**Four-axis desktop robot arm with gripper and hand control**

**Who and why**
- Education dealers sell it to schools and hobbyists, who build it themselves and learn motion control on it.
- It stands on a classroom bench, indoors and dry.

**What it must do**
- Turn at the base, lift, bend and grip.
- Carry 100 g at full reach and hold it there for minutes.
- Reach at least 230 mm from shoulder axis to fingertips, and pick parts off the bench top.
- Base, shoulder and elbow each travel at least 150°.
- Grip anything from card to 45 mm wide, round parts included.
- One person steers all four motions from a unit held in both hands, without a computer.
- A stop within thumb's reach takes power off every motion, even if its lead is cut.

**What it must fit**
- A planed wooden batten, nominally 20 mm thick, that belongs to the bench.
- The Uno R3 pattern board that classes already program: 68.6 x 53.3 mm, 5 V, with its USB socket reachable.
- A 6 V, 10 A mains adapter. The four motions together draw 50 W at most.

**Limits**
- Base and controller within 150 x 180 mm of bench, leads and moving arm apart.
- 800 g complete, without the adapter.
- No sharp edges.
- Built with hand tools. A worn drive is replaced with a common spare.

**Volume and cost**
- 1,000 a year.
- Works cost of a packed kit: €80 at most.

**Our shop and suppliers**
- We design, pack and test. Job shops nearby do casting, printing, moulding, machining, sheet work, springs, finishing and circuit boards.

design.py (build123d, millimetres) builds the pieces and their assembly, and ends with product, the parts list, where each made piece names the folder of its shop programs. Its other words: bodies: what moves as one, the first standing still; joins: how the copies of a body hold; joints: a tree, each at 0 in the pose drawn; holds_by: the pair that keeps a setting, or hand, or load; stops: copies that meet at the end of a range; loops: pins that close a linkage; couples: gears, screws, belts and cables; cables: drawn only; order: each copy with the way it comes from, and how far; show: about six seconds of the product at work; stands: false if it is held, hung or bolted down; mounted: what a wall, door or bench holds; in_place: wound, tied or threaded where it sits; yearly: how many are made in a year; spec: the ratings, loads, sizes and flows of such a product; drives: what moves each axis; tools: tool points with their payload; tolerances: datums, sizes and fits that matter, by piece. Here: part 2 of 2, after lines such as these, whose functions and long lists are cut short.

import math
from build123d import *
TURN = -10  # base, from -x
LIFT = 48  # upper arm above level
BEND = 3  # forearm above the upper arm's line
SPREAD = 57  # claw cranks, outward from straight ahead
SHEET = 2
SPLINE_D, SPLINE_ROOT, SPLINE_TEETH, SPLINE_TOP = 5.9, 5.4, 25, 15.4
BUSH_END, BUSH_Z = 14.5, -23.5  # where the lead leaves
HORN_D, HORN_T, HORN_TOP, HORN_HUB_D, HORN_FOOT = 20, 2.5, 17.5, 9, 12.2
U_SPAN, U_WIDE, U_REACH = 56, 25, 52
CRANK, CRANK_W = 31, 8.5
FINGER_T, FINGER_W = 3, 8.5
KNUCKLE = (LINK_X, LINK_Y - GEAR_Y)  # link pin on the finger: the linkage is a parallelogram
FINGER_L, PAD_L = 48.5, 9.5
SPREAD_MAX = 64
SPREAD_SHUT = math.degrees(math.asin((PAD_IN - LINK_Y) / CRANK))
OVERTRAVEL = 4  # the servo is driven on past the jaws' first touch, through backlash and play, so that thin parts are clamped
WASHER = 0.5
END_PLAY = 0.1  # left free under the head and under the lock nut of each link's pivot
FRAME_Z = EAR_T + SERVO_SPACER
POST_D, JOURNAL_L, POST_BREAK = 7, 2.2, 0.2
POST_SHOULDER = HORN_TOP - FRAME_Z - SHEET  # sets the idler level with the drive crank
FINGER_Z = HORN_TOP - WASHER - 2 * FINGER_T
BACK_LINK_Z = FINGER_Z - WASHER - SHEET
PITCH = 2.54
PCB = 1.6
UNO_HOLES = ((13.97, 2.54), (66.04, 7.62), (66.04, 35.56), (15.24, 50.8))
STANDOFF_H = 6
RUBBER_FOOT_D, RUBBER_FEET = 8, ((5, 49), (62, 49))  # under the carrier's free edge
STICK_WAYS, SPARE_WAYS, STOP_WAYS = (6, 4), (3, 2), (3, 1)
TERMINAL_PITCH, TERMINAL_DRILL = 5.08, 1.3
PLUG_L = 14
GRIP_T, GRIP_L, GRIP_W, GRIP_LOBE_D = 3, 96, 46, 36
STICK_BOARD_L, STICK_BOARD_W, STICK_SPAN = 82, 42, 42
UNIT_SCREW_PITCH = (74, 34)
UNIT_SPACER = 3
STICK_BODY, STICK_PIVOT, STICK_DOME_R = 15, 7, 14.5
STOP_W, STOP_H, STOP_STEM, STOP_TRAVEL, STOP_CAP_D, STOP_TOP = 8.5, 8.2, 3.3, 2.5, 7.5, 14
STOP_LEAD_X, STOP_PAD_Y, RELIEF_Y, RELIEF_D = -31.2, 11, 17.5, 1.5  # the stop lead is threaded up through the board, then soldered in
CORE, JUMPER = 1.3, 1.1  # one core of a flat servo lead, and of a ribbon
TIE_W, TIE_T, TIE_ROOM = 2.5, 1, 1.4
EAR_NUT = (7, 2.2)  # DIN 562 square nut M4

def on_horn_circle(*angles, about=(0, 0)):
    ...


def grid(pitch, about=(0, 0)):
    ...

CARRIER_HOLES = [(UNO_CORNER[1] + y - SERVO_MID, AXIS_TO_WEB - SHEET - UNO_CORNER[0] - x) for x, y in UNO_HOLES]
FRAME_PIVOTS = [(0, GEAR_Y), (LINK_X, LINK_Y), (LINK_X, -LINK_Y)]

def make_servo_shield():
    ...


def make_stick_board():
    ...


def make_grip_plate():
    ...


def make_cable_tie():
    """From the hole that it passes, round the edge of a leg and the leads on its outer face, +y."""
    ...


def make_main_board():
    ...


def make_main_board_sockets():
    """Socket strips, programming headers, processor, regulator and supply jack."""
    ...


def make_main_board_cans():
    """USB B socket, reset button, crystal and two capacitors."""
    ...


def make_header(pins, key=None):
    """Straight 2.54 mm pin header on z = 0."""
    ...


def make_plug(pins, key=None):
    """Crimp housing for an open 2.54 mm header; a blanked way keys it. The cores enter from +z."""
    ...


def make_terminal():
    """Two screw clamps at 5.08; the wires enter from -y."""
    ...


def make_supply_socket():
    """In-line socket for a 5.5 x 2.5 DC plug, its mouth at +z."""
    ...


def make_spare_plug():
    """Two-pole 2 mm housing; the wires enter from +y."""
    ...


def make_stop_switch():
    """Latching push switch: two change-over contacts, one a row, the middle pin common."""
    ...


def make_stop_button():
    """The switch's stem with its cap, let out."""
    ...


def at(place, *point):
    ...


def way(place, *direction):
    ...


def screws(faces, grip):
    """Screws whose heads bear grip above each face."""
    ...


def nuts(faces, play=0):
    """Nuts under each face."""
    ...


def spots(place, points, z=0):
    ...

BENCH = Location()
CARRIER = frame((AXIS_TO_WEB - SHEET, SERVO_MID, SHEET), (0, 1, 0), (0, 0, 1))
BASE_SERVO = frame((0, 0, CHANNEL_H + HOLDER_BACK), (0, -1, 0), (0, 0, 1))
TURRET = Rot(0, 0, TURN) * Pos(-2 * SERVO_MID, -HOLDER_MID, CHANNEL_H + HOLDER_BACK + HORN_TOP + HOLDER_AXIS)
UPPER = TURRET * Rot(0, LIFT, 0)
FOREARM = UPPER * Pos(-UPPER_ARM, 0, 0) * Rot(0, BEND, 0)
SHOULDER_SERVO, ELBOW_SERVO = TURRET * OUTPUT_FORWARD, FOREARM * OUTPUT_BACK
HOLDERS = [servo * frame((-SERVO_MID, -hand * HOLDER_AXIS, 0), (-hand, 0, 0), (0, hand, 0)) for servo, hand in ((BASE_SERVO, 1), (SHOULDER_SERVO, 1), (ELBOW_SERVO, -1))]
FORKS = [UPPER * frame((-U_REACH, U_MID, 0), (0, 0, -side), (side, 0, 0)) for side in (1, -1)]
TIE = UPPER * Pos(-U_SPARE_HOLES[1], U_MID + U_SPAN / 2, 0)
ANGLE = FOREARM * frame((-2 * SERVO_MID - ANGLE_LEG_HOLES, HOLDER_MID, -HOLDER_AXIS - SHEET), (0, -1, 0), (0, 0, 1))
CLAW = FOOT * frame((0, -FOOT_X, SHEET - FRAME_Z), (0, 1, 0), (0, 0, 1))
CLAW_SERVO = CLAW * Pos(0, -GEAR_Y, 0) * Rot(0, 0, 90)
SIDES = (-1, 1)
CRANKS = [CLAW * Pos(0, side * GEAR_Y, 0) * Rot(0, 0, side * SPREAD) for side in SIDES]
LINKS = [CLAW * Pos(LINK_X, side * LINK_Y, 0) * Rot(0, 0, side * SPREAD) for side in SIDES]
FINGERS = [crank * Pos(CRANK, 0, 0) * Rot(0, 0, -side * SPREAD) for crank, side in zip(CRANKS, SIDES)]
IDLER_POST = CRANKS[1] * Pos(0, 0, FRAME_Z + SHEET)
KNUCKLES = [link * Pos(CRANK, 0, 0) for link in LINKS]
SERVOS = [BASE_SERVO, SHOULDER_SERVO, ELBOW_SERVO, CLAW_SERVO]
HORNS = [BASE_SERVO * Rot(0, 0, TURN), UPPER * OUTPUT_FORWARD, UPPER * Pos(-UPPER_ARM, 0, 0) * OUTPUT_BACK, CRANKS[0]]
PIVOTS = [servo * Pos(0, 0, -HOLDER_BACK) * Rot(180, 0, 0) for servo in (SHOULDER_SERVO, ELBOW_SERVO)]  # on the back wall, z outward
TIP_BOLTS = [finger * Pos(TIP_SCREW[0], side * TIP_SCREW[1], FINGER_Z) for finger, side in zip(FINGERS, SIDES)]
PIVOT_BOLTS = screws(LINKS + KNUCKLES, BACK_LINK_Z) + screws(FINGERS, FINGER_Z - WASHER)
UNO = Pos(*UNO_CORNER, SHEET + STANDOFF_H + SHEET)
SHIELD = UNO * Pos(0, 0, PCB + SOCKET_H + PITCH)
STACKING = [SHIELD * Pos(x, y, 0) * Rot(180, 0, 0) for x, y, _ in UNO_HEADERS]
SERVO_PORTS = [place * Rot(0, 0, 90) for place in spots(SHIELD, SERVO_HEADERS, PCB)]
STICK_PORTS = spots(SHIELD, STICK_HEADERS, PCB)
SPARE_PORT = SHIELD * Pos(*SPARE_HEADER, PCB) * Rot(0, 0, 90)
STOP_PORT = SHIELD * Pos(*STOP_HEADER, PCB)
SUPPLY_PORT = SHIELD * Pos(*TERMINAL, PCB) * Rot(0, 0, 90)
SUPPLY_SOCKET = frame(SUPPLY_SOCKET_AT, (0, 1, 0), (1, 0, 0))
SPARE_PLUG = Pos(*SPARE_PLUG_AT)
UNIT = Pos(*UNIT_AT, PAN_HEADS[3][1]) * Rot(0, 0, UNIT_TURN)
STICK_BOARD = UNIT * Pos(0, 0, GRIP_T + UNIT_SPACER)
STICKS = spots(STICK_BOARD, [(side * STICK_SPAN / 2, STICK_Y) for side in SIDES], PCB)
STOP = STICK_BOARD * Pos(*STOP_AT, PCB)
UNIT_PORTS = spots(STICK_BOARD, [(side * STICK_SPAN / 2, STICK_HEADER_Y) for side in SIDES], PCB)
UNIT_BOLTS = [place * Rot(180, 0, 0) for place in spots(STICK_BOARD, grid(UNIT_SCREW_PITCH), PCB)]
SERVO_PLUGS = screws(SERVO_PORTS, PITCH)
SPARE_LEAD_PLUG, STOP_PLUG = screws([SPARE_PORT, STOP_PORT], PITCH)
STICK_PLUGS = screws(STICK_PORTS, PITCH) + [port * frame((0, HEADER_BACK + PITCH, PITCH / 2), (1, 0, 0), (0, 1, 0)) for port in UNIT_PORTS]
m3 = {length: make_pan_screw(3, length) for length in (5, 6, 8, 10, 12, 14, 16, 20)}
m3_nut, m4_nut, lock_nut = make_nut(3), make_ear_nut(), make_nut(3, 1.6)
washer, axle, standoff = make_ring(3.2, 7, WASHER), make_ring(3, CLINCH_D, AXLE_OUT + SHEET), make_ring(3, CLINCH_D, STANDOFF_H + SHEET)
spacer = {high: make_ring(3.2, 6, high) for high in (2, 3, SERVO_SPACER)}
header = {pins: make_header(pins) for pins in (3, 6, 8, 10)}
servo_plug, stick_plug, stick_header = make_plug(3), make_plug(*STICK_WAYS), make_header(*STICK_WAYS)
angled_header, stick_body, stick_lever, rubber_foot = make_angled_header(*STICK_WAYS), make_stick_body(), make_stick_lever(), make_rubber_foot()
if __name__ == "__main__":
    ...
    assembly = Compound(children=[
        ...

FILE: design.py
        IDLER_POST * Pos(0, 0, POST_SHOULDER + JOURNAL_L + WASHER) * m3[14],  # Idler screw-1
        *[place * lock_nut for place in nuts(PIVOT_BOLTS, END_PLAY) + nuts([IDLER_POST], SHEET)],  # Lock nut
        *[place * spacer[3] for place in screws(LINKS, FRAME_Z + SHEET)],  # Long spacer
        *[place * spacer[2] for place in screws(LINKS, BACK_LINK_Z + SHEET)],  # Short spacer
        *[place * washer for place in screws(KNUCKLES + FINGERS, HORN_TOP - WASHER) + screws(KNUCKLES + FINGERS, FINGER_Z - WASHER)],  # Pivot washer
        *[place * m3[10] for place in screws(TIP_BOLTS, 2 * FINGER_T)],  # Tip screw
        *[place * m3_nut for place in nuts(TIP_BOLTS)],  # Tip nut
        *[place * standoff for place in spots(CARRIER, CARRIER_HOLES)],  # Standoff
        *[place * rubber_foot for place in spots(UNO, RUBBER_FEET, -STANDOFF_H - SHEET)],  # Rubber foot
        TIE * make_cable_tie(),  # Cable tie-1
        UNO * make_main_board(),  # Main board-1
        UNO * make_main_board_sockets(),  # Main board sockets-1
        UNO * make_main_board_cans(),  # Main board cans-1
        *[place * m3[6] for place in spots(UNO, UNO_HOLES[:3], PCB)],  # Board screw
        SHIELD * make_servo_shield(),  # Servo shield-1
        *[place * header[8] for place in (STACKING[0], STACKING[3])],  # Stacking header 8
        STACKING[1] * header[6],  # Stacking header 6-1
        STACKING[2] * header[10],  # Stacking header 10-1
        *[place * header[3] for place in SERVO_PORTS],  # Servo header
        *[place * stick_header for place in STICK_PORTS],  # Stick header
        SPARE_PORT * make_header(*SPARE_WAYS),  # Spare header-1
        STOP_PORT * make_header(*STOP_WAYS),  # Stop header-1
        SUPPLY_PORT * make_terminal(),  # Supply terminal-1
        *[place * servo_plug for place in SERVO_PLUGS],  # Servo plug
        *[place * stick_plug for place in STICK_PLUGS],  # Stick plug
        SPARE_LEAD_PLUG * make_plug(*SPARE_WAYS),  # Spare lead plug-1
        STOP_PLUG * make_plug(*STOP_WAYS),  # Stop plug-1
        SPARE_PLUG * make_spare_plug(),  # Spare plug-1
        SUPPLY_SOCKET * make_supply_socket(),  # Supply socket-1
        UNIT * make_grip_plate(),  # Grip plate-1
        STICK_BOARD * make_stick_board(),  # Stick board-1
        *[place * spacer[UNIT_SPACER] for place in spots(UNIT, grid(UNIT_SCREW_PITCH), GRIP_T)],  # Board spacer
        *[place * m3[12] for place in screws(UNIT_BOLTS, PCB + UNIT_SPACER + GRIP_T)],  # Grip screw
        *[place * m3_nut for place in nuts(UNIT_BOLTS)],  # Grip nut
        *[place * stick_body for place in STICKS],  # Stick body
        *[place * stick_lever for place in screws(STICKS, STICK_PIVOT)],  # Stick lever
        *[place * angled_header for place in UNIT_PORTS],  # Angled header
        STOP * make_stop_switch(),  # Stop switch-1
        STOP * make_stop_button(),  # Stop button-1
    ])


def n(piece, *numbers):
    """Names of copies."""
    return [f"{piece}-{k}" for k in numbers]


def put(copies, place=BENCH, direction=(0, 0, 1), travel=30):
    return {"put": copies, "from": way(place, *direction), "travel": travel}


def slid(copies, place, *moves):
    """Put in by several straight moves, given from the seat outward."""
    return {"put": copies, "path": [list((place * Pos(*move)).position - place.position) for move in moves]}


def servo(k):
    """Case, case screws and output of the k-th servo from the base."""
    kind, number = (("Servo", 1), ("Shoulder servo", 1), ("Servo", 2), ("Servo", 3))[k - 1]
    return [f"{kind} {part}-{number}" for part in ("case", "case screws", "output")]


def ears(k):
    """Screws and nuts of the k-th servo's ears; the nuts come in from the holder's open side."""
    numbers = range(4 * k - 3, 4 * k + 1)
    return [put(n("Ear screw", *numbers), SERVOS[k - 1], travel=14), slid(n("Ear nut", *numbers), HOLDERS[k - 1], (0, -7, 0), (0, 0, 25))]


def fork_on(k):
    """Closes the fork at the shoulder (1) or the elbow (2): horn screws on one side, the bearing on the other."""
    hub, pivot = HORNS[k], PIVOTS[k - 1]
    return [put(n("Horn screw", *range(4 * k + 1, 4 * k + 5)), hub, travel=12), put(n("Centre screw", k + 1), hub, travel=12),
            put(n("Bearing inner ring", k) + n("Bearing outer ring", k), pivot, travel=12), put(n("Bearing screw", k), pivot, travel=16)]


def hinge(name, on, moves, place, axis, low, high):
    return {"name": name, "type": "hinge", "on": on, "moves": moves, "at": at(place, 0, 0, 0), "axis": way(place, *axis), "range": [low, high]}


def lead(colours, *stations, d=CORE):
    """A flat lead, core by core. A station is body, frame, point, heading, and the step from one core to the next."""
    middle = (len(colours) - 1) / 2
    return [{"d": d, "finish": colour + " plastic",
             "through": [[body, at(place, *(Vector(point) + Vector(step) * (k - middle))), way(place, *heading)] for body, place, point, heading, step in stations]}
            for k, colour in enumerate(colours)]


def over_bench(point, heading, step=(0, 0, 0)):
    return "base", BENCH, point, heading, step


def from_servo(body, place):
    return body, place, (BUSH_END - 1, 0, BUSH_Z), (1, 0, 0), (0, CORE, 0)


def out_of(plug, pin=0, step=1):
    """pin: where the middle of the lead lies, from the middle of the plug; step: from one core to the next; both in pitches."""
    return "base", plug, (pin * PITCH, 0, PLUG_L - 2), (0, 0, 1), (step * PITCH, 0, 0)


def into(plug, pin=0, step=1):
    return "base", plug, (pin * PITCH, 0, PLUG_L - 2), (0, 0, -1), (step * PITCH, 0, 0)


def in_tie(z):
    return [("upper arm", TIE, (x, TIE_ROOM / 2, z), (1, 0, 0), (0, 0, -CORE)) for x in (-TIE_W, TIE_W)]


def slack(x):
    """A loop that hangs beside the base and pays out as base and shoulder turn"""
    return [over_bench((x, 40, 56), (0, -0.2, -1), ACROSS), over_bench((x, 46, 12), (0, 1, 0), ACROSS), over_bench((x, 55, 42), (0, 0.15, 1), ACROSS),
            over_bench((x + 1, 72, 58), (0.1, 1, 0), ACROSS), over_bench((x + 3, 93, 57), (0.2, 1, -0.2), (-1.2, -0.4, 0))]


def made(folder, finish="black anodised", material="aluminium 5052-H32"):
    return {"folder": folder, "material": material, "finish": finish}


def bought(name, finish, material, grams, **more):
    return {"bought": name, "finish": finish, "material": material, "grams": grams, **more}


def tapped(x, y, top, bottom, d=3, pitch=0.5):
    return {"male": False, "d": d, "pitch": pitch, "from": [x, y, top], "to": [x, y, bottom]}


SERVO = "hobby servo standard 55 g, metal gears, potentiometer feedback, 1 N m, 6 V 2 A"
STRONG_SERVO = "hobby servo standard 60 g, digital, 180 deg, potentiometer feedback, 2 N m, 6.8 V 2.6 A"
MAIN_BOARD = "Uno R3 microcontroller board, ATmega328P, 5 V"
BEARING = "flanged ball bearing F693ZZ, 3 x 8 x 4"
STICK = "thumb stick, two 10 k potentiometers, centring spring and push switch"
STOP_SWITCH = "PCB latching push switch 8.5 x 8.5, self-locking, round cap"
SILVER = "#e4e5e7 anodised aluminium"
SERVO_CORES = ("#f07828", "#d02818", "#5a3018")  # pulse, supply, ground
# Peak is the stall torque and rated about a third of it; the speed is without load, with the rail sagged to 4.8 V
SERVO_DRIVE = {"rated": 0.35, "peak": 1.0, "speed": 353, "brake": False}
# The shoulder's servo has the same case. It stalls at 2 N m on 6.8 V and bears a third of that for good; peak and speed are on 6 V
SHOULDER_DRIVE = {"rated": 0.66, "peak": 1.76, "speed": 330, "brake": False}
DRIVES = {"base turn": SERVO_DRIVE, "shoulder": SHOULDER_DRIVE, "elbow": SERVO_DRIVE, "grip": SERVO_DRIVE}
TOUCH, OPEN = SPREAD_SHUT - SPREAD, SPREAD_MAX - SPREAD
SHUT = TOUCH - OVERTRAVEL
PIVOT_Z = Pos(0, 0, HORN_TOP)
ACROSS = (-CORE, 0, 0)

product = {
    "name": "Four-servo desktop robot arm with claw and two-stick hand unit",
    "yearly": 1000,
    "pieces": {
        "Base channel": made("base_channel"),
        "Batten angle": made("batten_angle"),
        "Servo holder": made("servo_holder"),
        "U bracket": made("u_bracket"),
        "Angle bracket": made("angle_bracket"),
        "Board carrier": made("board_carrier"),
        "Claw foot": made("claw_foot", SILVER),
        "Claw frame": made("claw_frame", SILVER),
        "Drive crank": made("drive_crank", SILVER),
        "Idler crank": made("idler_crank", SILVER),
        "Idler post": made("idler_post", "brass", "brass C360"),
        "Claw link": made("claw_link", SILVER),
        "Finger plate": made("finger_plate", SILVER),
        "Grip plate": made("grip_plate", "black plastic", "acrylic"),
        "Servo shield": made("servo_shield", "blue plastic", "FR4"),
        "Stick board": made("stick_board", "black plastic", "FR4"),
        "Servo case": bought(SERVO, "#202126 plastic", "pa6, glass-filled", 51.3),
        "Servo case screws": bought(SERVO, "zinc steel", "steel", 2.5),
        "Shoulder servo case": bought(STRONG_SERVO, "#202126 plastic", "pa6, glass-filled", 56.3),
        "Shoulder servo case screws": bought(STRONG_SERVO, "zinc steel", "steel", 2.5),
        **{name: bought(unit, "brass", "brass", 1.2, threads=[tapped(0, 0, SPLINE_TOP, SPLINE_TOP - 5.5)]) for name, unit in (("Servo output", SERVO), ("Shoulder servo output", STRONG_SERVO))},
        "Horn": bought("servo disc horn 25T, 20 mm, aluminium", "aluminium", "aluminium", 2.2, threads=[tapped(x, y, HORN_TOP, HORN_TOP - HORN_T) for x, y in on_horn_circle(0, 90, 180, 270)]),
        "Bearing inner ring": bought(BEARING, "steel", "bearing steel", 0.3),
        "Bearing outer ring": bought(BEARING, "steel", "bearing steel", 0.7),
        "Bearing standoff": {"bought": "STANDOFF M3x3"},
        # Horn, crank, centre and bearing screws carry reversing loads, and go in with medium thread lock
        **{name: {"bought": "ISO7045 M3x5"} for name in ("Horn screw", "Crank screw")},
        **{name: {"bought": "ISO7045 M3x6"} for name in ("Centre screw", "Board screw")},
        **{name: {"bought": "ISO7045 M3x8"} for name in ("Bracket screw", "Angle screw", "Bearing screw", "Channel screw")},
        **{name: {"bought": "ISO7045 M3x10"} for name in ("Carrier screw", "Tip screw")},
        "Grip screw": {"bought": "ISO7045 M3x12"},
        "Idler screw": {"bought": "ISO7045 M3x14"},
        "Pivot screw": {"bought": "ISO7045 M3x16"},
        "Claw servo screw": {"bought": "ISO7045 M3x20"},
        "Ear screw": {"bought": "ISO7045 M4x10"},
        "Bench screw": {"bought": "TAPPING 3.9x16"},
        **{name: {"bought": "ISO4032 M3"} for name in ("Bracket nut", "Channel nut", "Tip nut", "Grip nut")},
        "Ear nut": bought("square nut M4, DIN 562", "zinc steel", "steel", 0.65, threads=[tapped(0, 0, EAR_NUT[1], 0, 4, 0.7)]),
        **{name: {"bought": "ISO10511 M3"} for name in ("Lock nut", "Claw servo nut")},
        **{name: {"bought": "ISO7089 M3"} for name in ("Crank washer", "Claw servo washer", "Idler washer")},
        "Pivot washer": {"bought": "NYLON M3"},
        "Standoff": {"bought": "STANDOFF M3x8"},
        "Rubber foot": {"bought": "FOOT 8x2"},
        "Cable tie": bought("cable tie 2.5 x 100, nylon, cut short", "black plastic", "pa66", 0.2),
        "Servo spacer": bought("aluminium round spacer M3 x 10, plain, outside 6", "aluminium", "aluminium", 0.55),
        **{name: bought("round spacer M3 x 3, bore 3.2, outside 6, nylon", "natural white nylon", "pa6", 0.07) for name in ("Long spacer", "Board spacer")},
        "Short spacer": bought("round spacer M3 x 2, bore 3.2, outside 6, nylon", "natural white nylon", "pa6", 0.05),
        "Main board": bought(MAIN_BOARD, "#1c5fa8 plastic", "FR4", 12),
        "Main board sockets": bought(MAIN_BOARD, "black plastic", "pbt", 8),
        "Main board cans": bought(MAIN_BOARD, "tin", "steel", 5),
        **{name: bought(f"pin header 1x{pins}, 2.54 mm pitch, straight, 3 A", "black plastic", "pbt", 0.06 * pins)
           for name, pins in (("Stacking header 6", 6), ("Stacking header 8", 8), ("Stacking header 10", 10), ("Servo header", 3))},
        **{name: bought(f"pin header 1x{pins}, 2.54 mm pitch, {form}, pin {key + 1} left out, 3 A", "black plastic", "pbt", 0.06 * pins)
           for name, form, (pins, key) in (("Stick header", "straight", STICK_WAYS), ("Angled header", "angled", STICK_WAYS), ("Spare header", "straight", SPARE_WAYS), ("Stop header", "straight", STOP_WAYS))},
        # A servo's plug has its supply in the middle, and does no harm the wrong way round
        "Servo plug": bought("crimp plug 1x3, 2.54 mm pitch, 3 A", "black plastic", "pa66", 0.6),
        **{name: bought(f"crimp plug 1x{pins}, 2.54 mm pitch, keyed by a blank in way {key + 1}, 3 A", "black plastic", "pa66", 0.2 * pins)
           for name, (pins, key) in (("Stick plug", STICK_WAYS), ("Spare lead plug", SPARE_WAYS), ("Stop plug", STOP_WAYS))},
        "Spare plug": bought("plug JST PH, 2 poles, 2 A", "white plastic", "pa66", 0.2),
        "Supply terminal": bought("terminal block, 2 poles, pcb 5.08 mm, 2.5 mm2, 300 V, 10 A", "blue plastic", "pa66", 1.8),
        "Supply socket": bought("in-line DC socket 5.5 x 2.5, 6 V 10 A supply input", "black plastic", "pvc", 5),
        "Stick body": bought(STICK, "grey plastic", "pa66", 5),
        "Stick lever": bought(STICK, "black plastic", "ABS", 3),
        "Stop switch": bought(STOP_SWITCH, "black plastic", "pa66", 0.97),
        "Stop button": bought(STOP_SWITCH, "red plastic", "pom", 0.25),
    },
    "bodies": {
        "base": ["Base channel-1"],
        "turret": ["Servo holder-2", servo(1)[2], "Horn-1", "Centre screw-1", *n("Horn screw", 1, 2, 3, 4), *servo(2)[:2], *n("Ear screw", 5, 6, 7, 8), *n("Ear nut", 5, 6, 7, 8),
                   "Bearing standoff-1", "Bearing inner ring-1", "Bearing screw-1"],
        "upper arm": [*n("U bracket", 1, 2), *n("Bracket screw", 5, 6), *n("Bracket nut", 5, 6), servo(2)[2], servo(3)[2], *n("Horn", 2, 3), *n("Centre screw", 2, 3),
                      *n("Horn screw", *range(5, 13)), *n("Bearing outer ring", 1, 2), "Cable tie-1"],
        "forearm": ["Servo holder-3", "Angle bracket-1", "Claw foot-1", "Claw frame-1", *servo(3)[:2], *servo(4)[:2], *n("Ear screw", 9, 10, 11, 12), *n("Ear nut", 9, 10, 11, 12),
                    "Bearing standoff-2", "Bearing inner ring-2", "Bearing screw-2", *n("Bracket screw", 7, 8, 9, 10), *n("Angle screw", 1, 2), *n("Bracket nut", *range(7, 13)),
                    *[name for piece in ("Servo spacer", "Claw servo screw", "Claw servo washer", "Claw servo nut") for name in n(piece, 1, 2, 3, 4)],
                    *n("Pivot screw", 1, 2), "Idler post-1", "Idler washer-1", "Idler screw-1", *n("Lock nut", 1, 2, 7), *n("Long spacer", 1, 2), *n("Short spacer", 1, 2)],
        "drive crank": ["Drive crank-1", servo(4)[2], "Horn-4", "Centre screw-4", *n("Crank screw", 1, 2), *n("Crank washer", 1, 2)],
        "idler crank": ["Idler crank-1"],
        # The pivot screws are free in both of the pieces that they join, and count with the frame or the finger
        **{f"{side} finger": [*n("Finger plate", 2 * k - 1, 2 * k), f"Tip screw-{k}", f"Tip nut-{k}", *n("Pivot screw", k + 2, k + 4), *n("Lock nut", k + 2, k + 4), *n("Pivot washer", k, k + 2, k + 4, k + 6)]
           for k, side in ((1, "near"), (2, "far"))},
        **{f"link {k}": [f"Claw link-{k}"] for k in (1, 2, 3, 4)},
        "left stick": ["Stick lever-1"],
        "right stick": ["Stick lever-2"],
        "stop button": ["Stop button-1"],
    },
    "joins": [
        ["Bearing standoff-1", "Servo holder-2", "press"], ["Bearing standoff-2", "Servo holder-3", "press"],  # self-clinching
        ["Main board sockets-1", "Main board-1", "solder"], ["Main board cans-1", "Main board-1", "solder"],
        *[[name, "Board carrier-1", "press"] for name in n("Standoff", 1, 2, 3, 4)],  # self-clinching
        *[[name, "Board carrier-1", "glue"] for name in n("Rubber foot", 1, 2)],  # self-adhesive
        ["Cable tie-1", "U bracket-1", "tie"],
        *[[name, other, how] for name in ("Stacking header 6-1", "Stacking header 8-1", "Stacking header 8-2", "Stacking header 10-1") for other, how in (("Servo shield-1", "solder"), ("Main board sockets-1", "press"))],
        *[[name, "Servo shield-1", "solder"] for name in (*n("Servo header", 1, 2, 3, 4), *n("Stick header", 1, 2), "Spare header-1", "Stop header-1", "Supply terminal-1")],
        *[[name, "Stick board-1", "solder"] for name in (*n("Stick body", 1, 2), *n("Angled header", 1, 2), "Stop switch-1")],
        *[[plug, header, "press"] for plug, header in zip([*n("Servo plug", 1, 2, 3, 4), *n("Stick plug", 1, 2, 3, 4), "Spare lead plug-1", "Stop plug-1"],
                                                          [*n("Servo header", 1, 2, 3, 4), *n("Stick header", 1, 2), *n("Angled header", 1, 2), "Spare header-1", "Stop header-1"])],
    ],
    "joints": [
        hinge("base turn", "base", "turret", BASE_SERVO * PIVOT_Z, (0, 0, 1), -90 - TURN, 90 - TURN),
        hinge("shoulder", "turret", "upper arm", TURRET, (0, 1, 0), -LIFT, 180 - LIFT),
        hinge("elbow", "upper arm", "forearm", FOREARM, (0, 1, 0), -90 - BEND, 90 - BEND),
        hinge("grip", "forearm", "drive crank", CRANKS[0] * PIVOT_Z, (0, 0, -1), SHUT, OPEN),
        hinge("idler", "forearm", "idler crank", CRANKS[1] * PIVOT_Z, (0, 0, -1), -OPEN, -SHUT),
        hinge("near finger", "drive crank", "near finger", FINGERS[0] * PIVOT_Z, (0, 0, 1), SHUT, OPEN),
        hinge("far finger", "idler crank", "far finger", FINGERS[1] * PIVOT_Z, (0, 0, -1), SHUT, OPEN),
        *[hinge(f"link {k + 1}", "forearm", f"link {k + 1}", LINKS[k % 2] * Pos(0, 0, z), (0, 0, SIDES[k % 2]), SHUT, OPEN) for k, z in enumerate((HORN_TOP, HORN_TOP, BACK_LINK_Z, BACK_LINK_Z))],
        # Each stick is a gimbal that doesn't twist, and springs back to the middle when the thumb leaves it
        *[{"name": name, "type": "ball", "on": "base", "moves": name, "at": at(place, 0, 0, STICK_PIVOT), "axis": [0, 0, 1],
           "range": [-23, 23], "holds_by": "hand"} for name, place in zip(("left stick", "right stick"), STICKS)],
        {"name": "stop button", "type": "slide", "on": "base", "moves": "stop button", "at": at(STOP, 0, 0, STOP_TOP), "axis": [0, 0, -1], "range": [0, STOP_TRAVEL], "holds_by": "hand"},
    ],
    "couples": [{"follows": "idler", "drive": "grip", "ratio": -1, "between": ["Idler crank-1", "Drive crank-1"]}],
    "loops": [{"between": [f"link {k + 1}", ("near finger", "far finger")[k % 2]], "at": at(KNUCKLES[k % 2], 0, 0, z), "axis": way(CLAW, 0, 0, 1)}
              for k, z in enumerate((HORN_TOP, HORN_TOP, BACK_LINK_Z, BACK_LINK_Z))],
    "stops": [{"joint": "grip", "at": TOUCH, "between": ["Finger plate-1", "Finger plate-3"]}],
    "drives": [{"joint": joint, "by": servo(k)[::2], **drive} for k, (joint, drive) in enumerate(DRIVES.items(), 1)],
    "tools": [{"on": "Claw frame-1", "at": at(CLAW, CRANK + FINGER_L - PAD_L, 0, FINGER_Z + FINGER_T), "payload_kg": 0.1}],
    # Supply: a 6 V 10 A mains adapter, not part of the arm, plugs into the in-line socket; 1 mm2 wires lead to the shield's terminal.
    # 6 V servo rail, 8.3 A with all four stalled: terminal, 10 A fuse, then two MOSFETs back to back, which block a reversed supply and open above 7 V.
    # Stop: the button on the hand unit holds the MOSFETs on through its own pair, 1.1 mA, fed from 5 V through 2.2 k on the shield, with 2.2 k in series with the button on the stick board.
    # A window comparator on the shield keeps the MOSFETs on only while the pair reads 1.7 to 3.3 V: whole it reads 2.5 V, open 5 V, and with cut ends touching 0 V.
    # Pushed in, unplugged or cut, it takes the supply off all drives; the arm has no brakes, and sinks.
    # 5 V logic rail, 0.1 A: from the fuse through a diode and a regulator, to the main board and the sticks.
    # Pin D2 reads the servo rail: after a stop the main board sends no pulses until a stick is pressed, and then starts one servo at a time.
    # Base, shoulder, elbow and claw servo: each has its own bridge and potentiometer, takes 2 A at stall (shoulder 2.3 A), and hangs by its three-core lead on a 3 A header
    # behind a resettable fuse of its own, which holds 2 A and trips at 3.5 A (pulses from D3, D5, D6, D9).
    # Sticks: a four-core ribbon each carries ground, 5 V and both wipers, and a single jumper the push switch, to A0 to A5; an unplugged stick reads as centred.
    # A spare two-core lead brings out the servo rail, 0.5 A, behind its own fuse.
    "cables": [
        # Base servo: a hairpin in front of the base, then back along the channel
        *lead(SERVO_CORES, from_servo("base", BASE_SERVO),
              over_bench((-3, -32, 30), (0, -1, -0.2), (CORE, 0, 0)),
              over_bench((15, -52, 25), (0.7, -0.7, 0), (0.9, 0.9, 0)),
              over_bench((27, -66, 31), (0.2, 0, 1), (1.2, 0.5, 0)),
              over_bench((26, -46, 41), (-0.15, 1, 0.4), (CORE, 0, 0)),
              over_bench((17, -8, 56), (-0.1, 1, 0.15), (CORE, 0, 0)),
              over_bench((17, 54, 60), (0, 1, 0.1), (CORE, 0, 0)),
              over_bench((13, 80, 63), (-0.5, 1, 0), (1.15, 0.6, 0)),
              over_bench((-1, 100, 57), (-1, 0.6, -0.6), (0.6, 1.2, 0)),
              into(SERVO_PLUGS[0], step=-1)),
        # Shoulder servo: round its front ear and loose over the far leg
        *lead(SERVO_CORES, from_servo("turret", SHOULDER_SERVO),
              ("turret", TURRET, (-26, -12, 3), (-0.1, 1, 0.4), (-1.2, 0, 0.5)),
              ("upper arm", UPPER, (-24, 17, 17), (0.2, 1, 0.3), ACROSS),
              over_bench((-6, 62, 99), (0.3, 1, -0.9), (-1.2, 0.4, 0)),
              over_bench((-1, 50, 64), (0, -0.6, -1), ACROSS), over_bench((-3, 49, 28), (0, 1, 0), ACROSS),  # its slack, behind the base servo
              over_bench((-5, 58, 48), (0, 0.25, 1), ACROSS), over_bench((-9, 74, 64), (-0.3, 1, 0.1), (-1.2, -0.4, 0)),
              over_bench((-16, 95, 58), (-0.2, 1, -0.6), (-1.1, -0.7, 0)), into(SERVO_PLUGS[1], step=-1)),
        # Elbow servo: across the upper fork and down the outside of the far leg
        *lead(SERVO_CORES, from_servo("forearm", ELBOW_SERVO),
              ("upper arm", UPPER, (-77, -8, 12), (0.2, 1, 0.4), ACROSS),
              ("upper arm", UPPER, (-72, 18, 15.5), (0.15, 1, -0.1), ACROSS),
              ("upper arm", UPPER, (-70, 29, -2), (0, 0.1, -1), ACROSS),
              ("upper arm", UPPER, (-60, 29, -17), (1, -0.1, 0.1), (0, 0, -CORE)),
              *in_tie(-4), *slack(-30), into(SERVO_PLUGS[2], step=-1)),
        *lead(SERVO_CORES, from_servo("forearm", CLAW_SERVO),
              ("forearm", FOREARM, (-65, 18, 41), (0.45, 1, -0.25), (1.2, -0.5, 0)),
              ("forearm", FOREARM, (-50, 44, 31), (0.8, 0.1, -0.6), (0.7, -0.7, 0.8)),
              ("forearm", FOREARM, (-29, 31, 18), (1, -0.3, -0.45), (0.5, 0, 1.2)),
              ("upper arm", UPPER, (-96, 30, 4), (1, 0, -0.5), (0.6, 0, 1.15)),
              ("upper arm", UPPER, (-72, 21, -16), (0.5, -1, -0.2), (1.15, 0.6, 0)),
              ("upper arm", UPPER, (-66, -1, -19), (0.3, -1, 0), (1.25, 0.4, 0)),
              ("upper arm", UPPER, (-57, -9, -20), (1, 0, 0), (0, CORE, 0)),
              ("upper arm", UPPER, (-48, 0, -21), (0, 1, 0), ACROSS),
              ("upper arm", UPPER, (-47, 20, -18), (0.3, 0.5, 0.8), (-1.2, 0.3, 0.2)),
              *in_tie(-9), *slack(-37), into(SERVO_PLUGS[3], step=-1)),
        # Ribbons to the sticks
        *[core for k, colours in enumerate((("green", "red", "orange", "yellow"), ("black", "white", "purple", "blue")))
          for core in lead(colours, out_of(STICK_PLUGS[k], -1),
                           over_bench((-11 + 17 * k, 81, 55 - 3 * k), (0.6, 1, 0), (1, -0.6, 0)),
                           over_bench((10 + 12 * k, 93 - 5 * k, 51 - 4 * k), (1, 0, -0.3), (0, -JUMPER, 0)),
                           over_bench((60, 78 - 5 * k, 29), (1, 0, -0.2), (0, -JUMPER, 0)),
                           over_bench((96, 108, 34 + 5 * k), (0.7, 0.8, 0.1), (0, 0, JUMPER)),
                           over_bench((135, 134 + 5 * k, 40), (1, 0.1, 0), (0, JUMPER, 0)),
                           over_bench((228 + 4 * k, 118 + 4 * k, 24), (1, -0.4, -0.2), (0.4, 1, 0)),
                           over_bench((250 + 22 * k, 86, 14), (0.6 * k - 0.1, -1, -0.15), (1.05, 0.4 * k, 0)),
                           into(STICK_PLUGS[2 + k], -1), d=JUMPER)],
        # A single jumper for each push switch
        *lead(["brown"], out_of(STICK_PLUGS[0], 2.5), over_bench((-20, 88, 66), (-0.6, 1, 0.1)), over_bench((-25, 112, 62), (0.3, 1, -0.2)), over_bench((-4, 134, 52), (1, 0.3, -0.3)),
              over_bench((75, 85, 23), (1, -1, -0.3)), over_bench((137, 50, 1), (1, 0, 0)), over_bench((240, 106, 2), (1, 0.2, 0)),
              over_bench((257, 84, 5), (-0.2, -1, 0.2)), into(STICK_PLUGS[2], 2.5), d=JUMPER),
        *lead(["grey"], out_of(STICK_PLUGS[1], 2.5), over_bench((-14, 80, 68), (-1, 0.3, 0)), over_bench((-43, 112, 64), (-0.2, 1, -0.1)), over_bench((-18, 141, 62), (1, 0.1, -0.1)),
              over_bench((33, 122, 44), (1, -0.3, -0.3)), over_bench((130, 125, 28), (1, 0.2, -0.1)), over_bench((236, 166, 22), (1, 0, 0)),
              over_bench((283, 124, 16), (0.3, -1, -0.1)), into(STICK_PLUGS[3], 2.5), d=JUMPER),
        # Stop pair: beside the supply wires, then under the stick board and up through its relief holes
        *lead(("red", "black"), out_of(STOP_PLUG, step=2),
              over_bench((1, 90, 46), (0.7, 1, -0.1), (0, 0, 1.2)),
              over_bench((30, 126, 30), (1, 0.6, -0.2), (0, 0, 1.2)),
              over_bench((84, 138, 24), (1, 0, -0.15), (0, 1.2, 0)),
              over_bench((140, 128, 14), (1, -0.3, -0.3), (0, 1.2, 0)),
              over_bench((188, 116, 1), (1, -0.1, 0), (1, 5, 0)),
              over_bench((228, 96, 4), (0.5, -1, 0.1), (5, 6, 0)),
              ("base", STICK_BOARD, (STOP_LEAD_X, STICK_BOARD_W / 2 + 10, -2.4), (0, -1, 0), (PITCH, 0, 0)),
              ("base", STICK_BOARD, (STOP_LEAD_X, RELIEF_Y + 3.2, -2.4), (0, -1, 0), (PITCH, 0, 0)),
              ("base", STICK_BOARD, (STOP_LEAD_X, RELIEF_Y, PCB / 2), (0, 0, 1), (PITCH, 0, 0)),
              ("base", STICK_BOARD, (STOP_LEAD_X, (RELIEF_Y + STOP_PAD_Y) / 2, PCB + 3.5), (0, -1, 0), (PITCH, 0, 0)),
              ("base", STICK_BOARD, (STOP_LEAD_X, STOP_PAD_Y, PCB), (0, 0, -1), (PITCH, 0, 0)), d=1),
        # Supply
        *[wire for colour, side, between in (
            ("red", -1, [((42, 122, 27), (1, 0.5, -0.1)), ((74, 134, 22), (1, 0.1, -0.4))]),
            ("black", 1, [((40, 130, 27), (1, 0.5, -0.1)), ((72, 122, 20), (0.3, -1, -0.5)), ((84, 86, 2), (0.6, -1, 0)), ((124, 61, 3), (1, 0, 0)),
                          ((138, 88, 3), (-0.4, 1, 0)), ((88, 118, 3), (-0.3, 1, 0))]))
          for wire in lead([colour], ("base", SUPPLY_PORT, (side * TERMINAL_PITCH / 2, -1, 3.6), (0, -1, 0), (0, 0, 0)), *[over_bench(*station) for station in between],
                           ("base", SUPPLY_SOCKET, (side, 0, 2), (0, 0, 1), (0, 0, 0)), d=2)],
        # Spare lead, lying on the bench
        *lead(("red", "black"), out_of(SPARE_LEAD_PLUG, -0.5, -1),
              over_bench((-12, 93, 50), (-1, -0.3, 0), (0, 0, 1.2)),
              over_bench((-50, 83, 44), (-1, -0.2, -0.4), (0, 1.2, 0)),
              over_bench((-106, 73, 4), (-1, -0.4, -0.2), (-4, 6, 0)),
              over_bench((-141, 45, 1), (-0.7, -0.8, 0), (-10, 7, 0)),
              over_bench((-162, 0, 1), (-0.1, -1, 0), (-1.5, 0, 0)),
              ("base", SPARE_PLUG, (0, 2, 0), (0, -1, 0), (-2, 0, 0)), d=1),
    ],
    "order": [
        {"put": ["Base channel-1"]},
        put(["Servo holder-1"]),
        put(n("Bracket screw", 1, 2, 3, 4), travel=12),
        slid(n("Bracket nut", 1, 2, 3, 4), BENCH, (0, 0, -6), (-40, 0, 0)),
        {"group": "carrier", "steps": [{"put": ["Board carrier-1"]}, put(n("Standoff", 1, 2, 3, 4) + n("Rubber foot", 1, 2), direction=(0, 0, -1), travel=12)]},
        put(["@carrier"], direction=(0, 1, 0), travel=50),
        put(["Batten angle-1"], direction=(1, 0, 0)),
        put(n("Channel screw", 1, 2) + n("Carrier screw", 1, 2), direction=(-1, 0, 0), travel=50),
        put(n("Channel nut", 1, 2, 3, 4), direction=(1, 0, 0), travel=50),
        put(servo(1), HOLDERS[0]), *ears(1),
        put(["Horn-1"]), put(["Centre screw-1"]),
        {"group": "turret", "steps": [{"put": ["Servo holder-2"]}, put(["Bearing standoff-1"], PIVOTS[0], (0, 0, -1), 10)]},
        put(["@turret"]), put(n("Horn screw", 1, 2, 3, 4)),
        put(servo(2), HOLDERS[1]), *ears(2),
        put(["Horn-2"], HORNS[1]),
        {"group": "upper arm", "steps": [{"put": ["U bracket-1"]}, put(["U bracket-2"], FORKS[1]), put(n("Bracket screw", 5, 6), FORKS[1]), put(n("Bracket nut", 5, 6), FORKS[0])]},
        put(["@upper arm"], FORKS[1], travel=50), *fork_on(1),
        {"group": "neck", "steps": [
            {"put": ["Angle bracket-1"]},
            put(["Claw foot-1"], ANGLE, (0, -1, 0)), put(n("Bracket screw", 7, 8), ANGLE, (0, 1, 0)), put(n("Bracket nut", 7, 8), ANGLE, (0, -1, 0))]},
        # The neck is bolted on before the servo covers its screws
        {"group": "elbow", "steps": [
            {"put": ["Servo holder-3"]}, put(["Bearing standoff-2"], PIVOTS[1], (0, 0, -1), 10),
            put(["@neck"], ANGLE, (0, -1, 0), 45), put(n("Angle screw", 1, 2), ANGLE), put(n("Bracket nut", 11, 12), ANGLE, (0, 0, -1)),
            put(servo(3), HOLDERS[2]), *ears(3), put(["Horn-3"], HORNS[2])]},
        put(["@elbow"], FORKS[1], travel=50), *fork_on(2),
        {"group": "claw", "steps": [
            {"put": servo(4)},
            put(n("Servo spacer", 1, 2, 3, 4), CLAW), put(["Claw frame-1"], CLAW), put(n("Claw servo screw", 1, 2, 3, 4), CLAW),
            # The horn's hub, greased, centres the servo in the frame; only then are the lock nuts run up, to 0.1 N m, which the plastic ears bear for good
            put(["Horn-4"], CLAW), put(["Centre screw-4"], CLAW),
            put(n("Claw servo washer", 1, 2, 3, 4), CLAW, (0, 0, -1), 10),
            *[slid(n("Claw servo nut", k, k + 1), CLAW_SERVO, (0, 0, -6), (side * 30, 0, 0)) for k, side in ((1, -1), (3, 1))],
            put(["Drive crank-1"], CLAW), put(n("Crank washer", 1, 2), CLAW), put(n("Crank screw", 1, 2), CLAW),
            put(["Idler post-1"], CLAW), put(["Idler crank-1"], CLAW), put(["Idler washer-1"], CLAW), put(["Idler screw-1"], CLAW), put(["Lock nut-7"], CLAW, (0, 0, -1)),
            put(n("Long spacer", 1, 2), CLAW), put(n("Claw link", 1, 2), CLAW), put(n("Pivot screw", 1, 2, 3, 4, 5, 6), CLAW),
            put(n("Pivot washer", 1, 2, 3, 4), CLAW, (0, 0, -1)), put(n("Finger plate", 2, 4), CLAW, (0, 0, -1), 50), put(n("Finger plate", 1, 3), CLAW, (0, 0, -1), 50),
            put(n("Tip screw", 1, 2), CLAW), put(n("Tip nut", 1, 2), CLAW, (0, 0, -1)),
            put(n("Pivot washer", 5, 6, 7, 8) + n("Short spacer", 1, 2), CLAW, (0, 0, -1)), put(n("Claw link", 3, 4), CLAW, (0, 0, -1), 50),
            put(n("Lock nut", 1, 2, 3, 4, 5, 6), CLAW, (0, 0, -1))]},
        put(["@claw"], CLAW, (1, 0, 0), 40),
        put(n("Bracket screw", 9, 10), CLAW), put(n("Bracket nut", 9, 10), CLAW, (0, 0, -1), 10),
        put(["Main board-1", "Main board sockets-1", "Main board cans-1"]), put(n("Board screw", 1, 2, 3)),
        {"group": "shield", "steps": [
            {"put": ["Servo shield-1"]},
            put(["Stacking header 6-1", "Stacking header 8-1", "Stacking header 8-2", "Stacking header 10-1"], direction=(0, 0, -1), travel=10),
            put([*n("Servo header", 1, 2, 3, 4), *n("Stick header", 1, 2), "Spare header-1", "Stop header-1", "Supply terminal-1"], travel=10)]},
        put(["@shield"], travel=20),

        {"group": "hand unit", "steps": [
            {"put": ["Stick board-1"]},
            *[put([f"Stick body-{k}", f"Stick lever-{k}"]) for k in (1, 2)], put(n("Angled header", 1, 2)), put(["Stop switch-1", "Stop button-1"]),
            put(n("Board spacer", 1, 2, 3, 4), direction=(0, 0, -1)), put(["Grip plate-1"], direction=(0, 0, -1)),
            put(n("Grip screw", 1, 2, 3, 4), direction=(0, 0, -1)), put(n("Grip nut", 1, 2, 3, 4))]},
        put(["@hand unit"], travel=40),
        put([*n("Servo plug", 1, 2, 3, 4), *n("Stick plug", 1, 2), "Spare lead plug-1", "Stop plug-1"], travel=15),
        put(n("Stick plug", 3, 4), UNIT, (0, 1, 0), 15),
        put(["Supply socket-1", "Spare plug-1"]),
        {"put": ["Cable tie-1"], "in_place": "tied"},
        put(n("Bench screw", 1, 2, 3)),
    ],
    "show": [
        {"move": {"base turn": 55, "shoulder": -30, "elbow": -60, "left stick.tilt": 15}, "seconds": 1.2},
        {"move": {"grip": -42, "left stick.tilt": 0, "right stick.lean": 15}, "seconds": 0.6},
        {"move": {"shoulder": 35, "elbow": -75, "right stick.lean": 0}, "seconds": 0.9},
        {"move": {"base turn": -40, "left stick.tilt": -15}, "seconds": 1.1},
        {"move": {"shoulder": -30, "elbow": -60, "left stick.tilt": 0}, "seconds": 0.9},
        {"move": {"grip": 0, "right stick.lean": -15}, "seconds": 0.6},
        {"move": {"base turn": 0, "shoulder": 0, "elbow": 0, "right stick.lean": 0}, "seconds": 1.1},
    ],
    "tolerances": {"U bracket": {"general": "ISO 2768-mK",
                                 "features": [{"at": [0, side * (U_SPAN - SHEET) / 2, U_REACH], "size": "H7", "ra": 0.8} for side in SIDES]},
                   **{name: {"general": "ISO 2768-mK", "features": [{"at": [x, y, SHEET / 2], "size": "H9"} for x, y in pivots]}
                      for name, pivots in (("Claw frame", FRAME_PIVOTS), ("Drive crank", [(CRANK, 0)]), ("Idler crank", [(CRANK, 0)]),
                                           ("Claw link", [(0, 0), (CRANK, 0)]), ("Finger plate", [(0, 0), KNUCKLE]))}},
    "stands": False,  # the three bench screws go into the batten, through loose washers that fill the height left over it
    "mounted": ["Batten angle-1", *n("Bench screw", 1, 2, 3)],
    "spec": {"grams": 700, "volts": 6, "watts": 50,  # all four servos stalled
             "loads": [{"joint": joint, "newton_metres": drive["peak"]} for joint, drive in DRIVES.items()]},
}
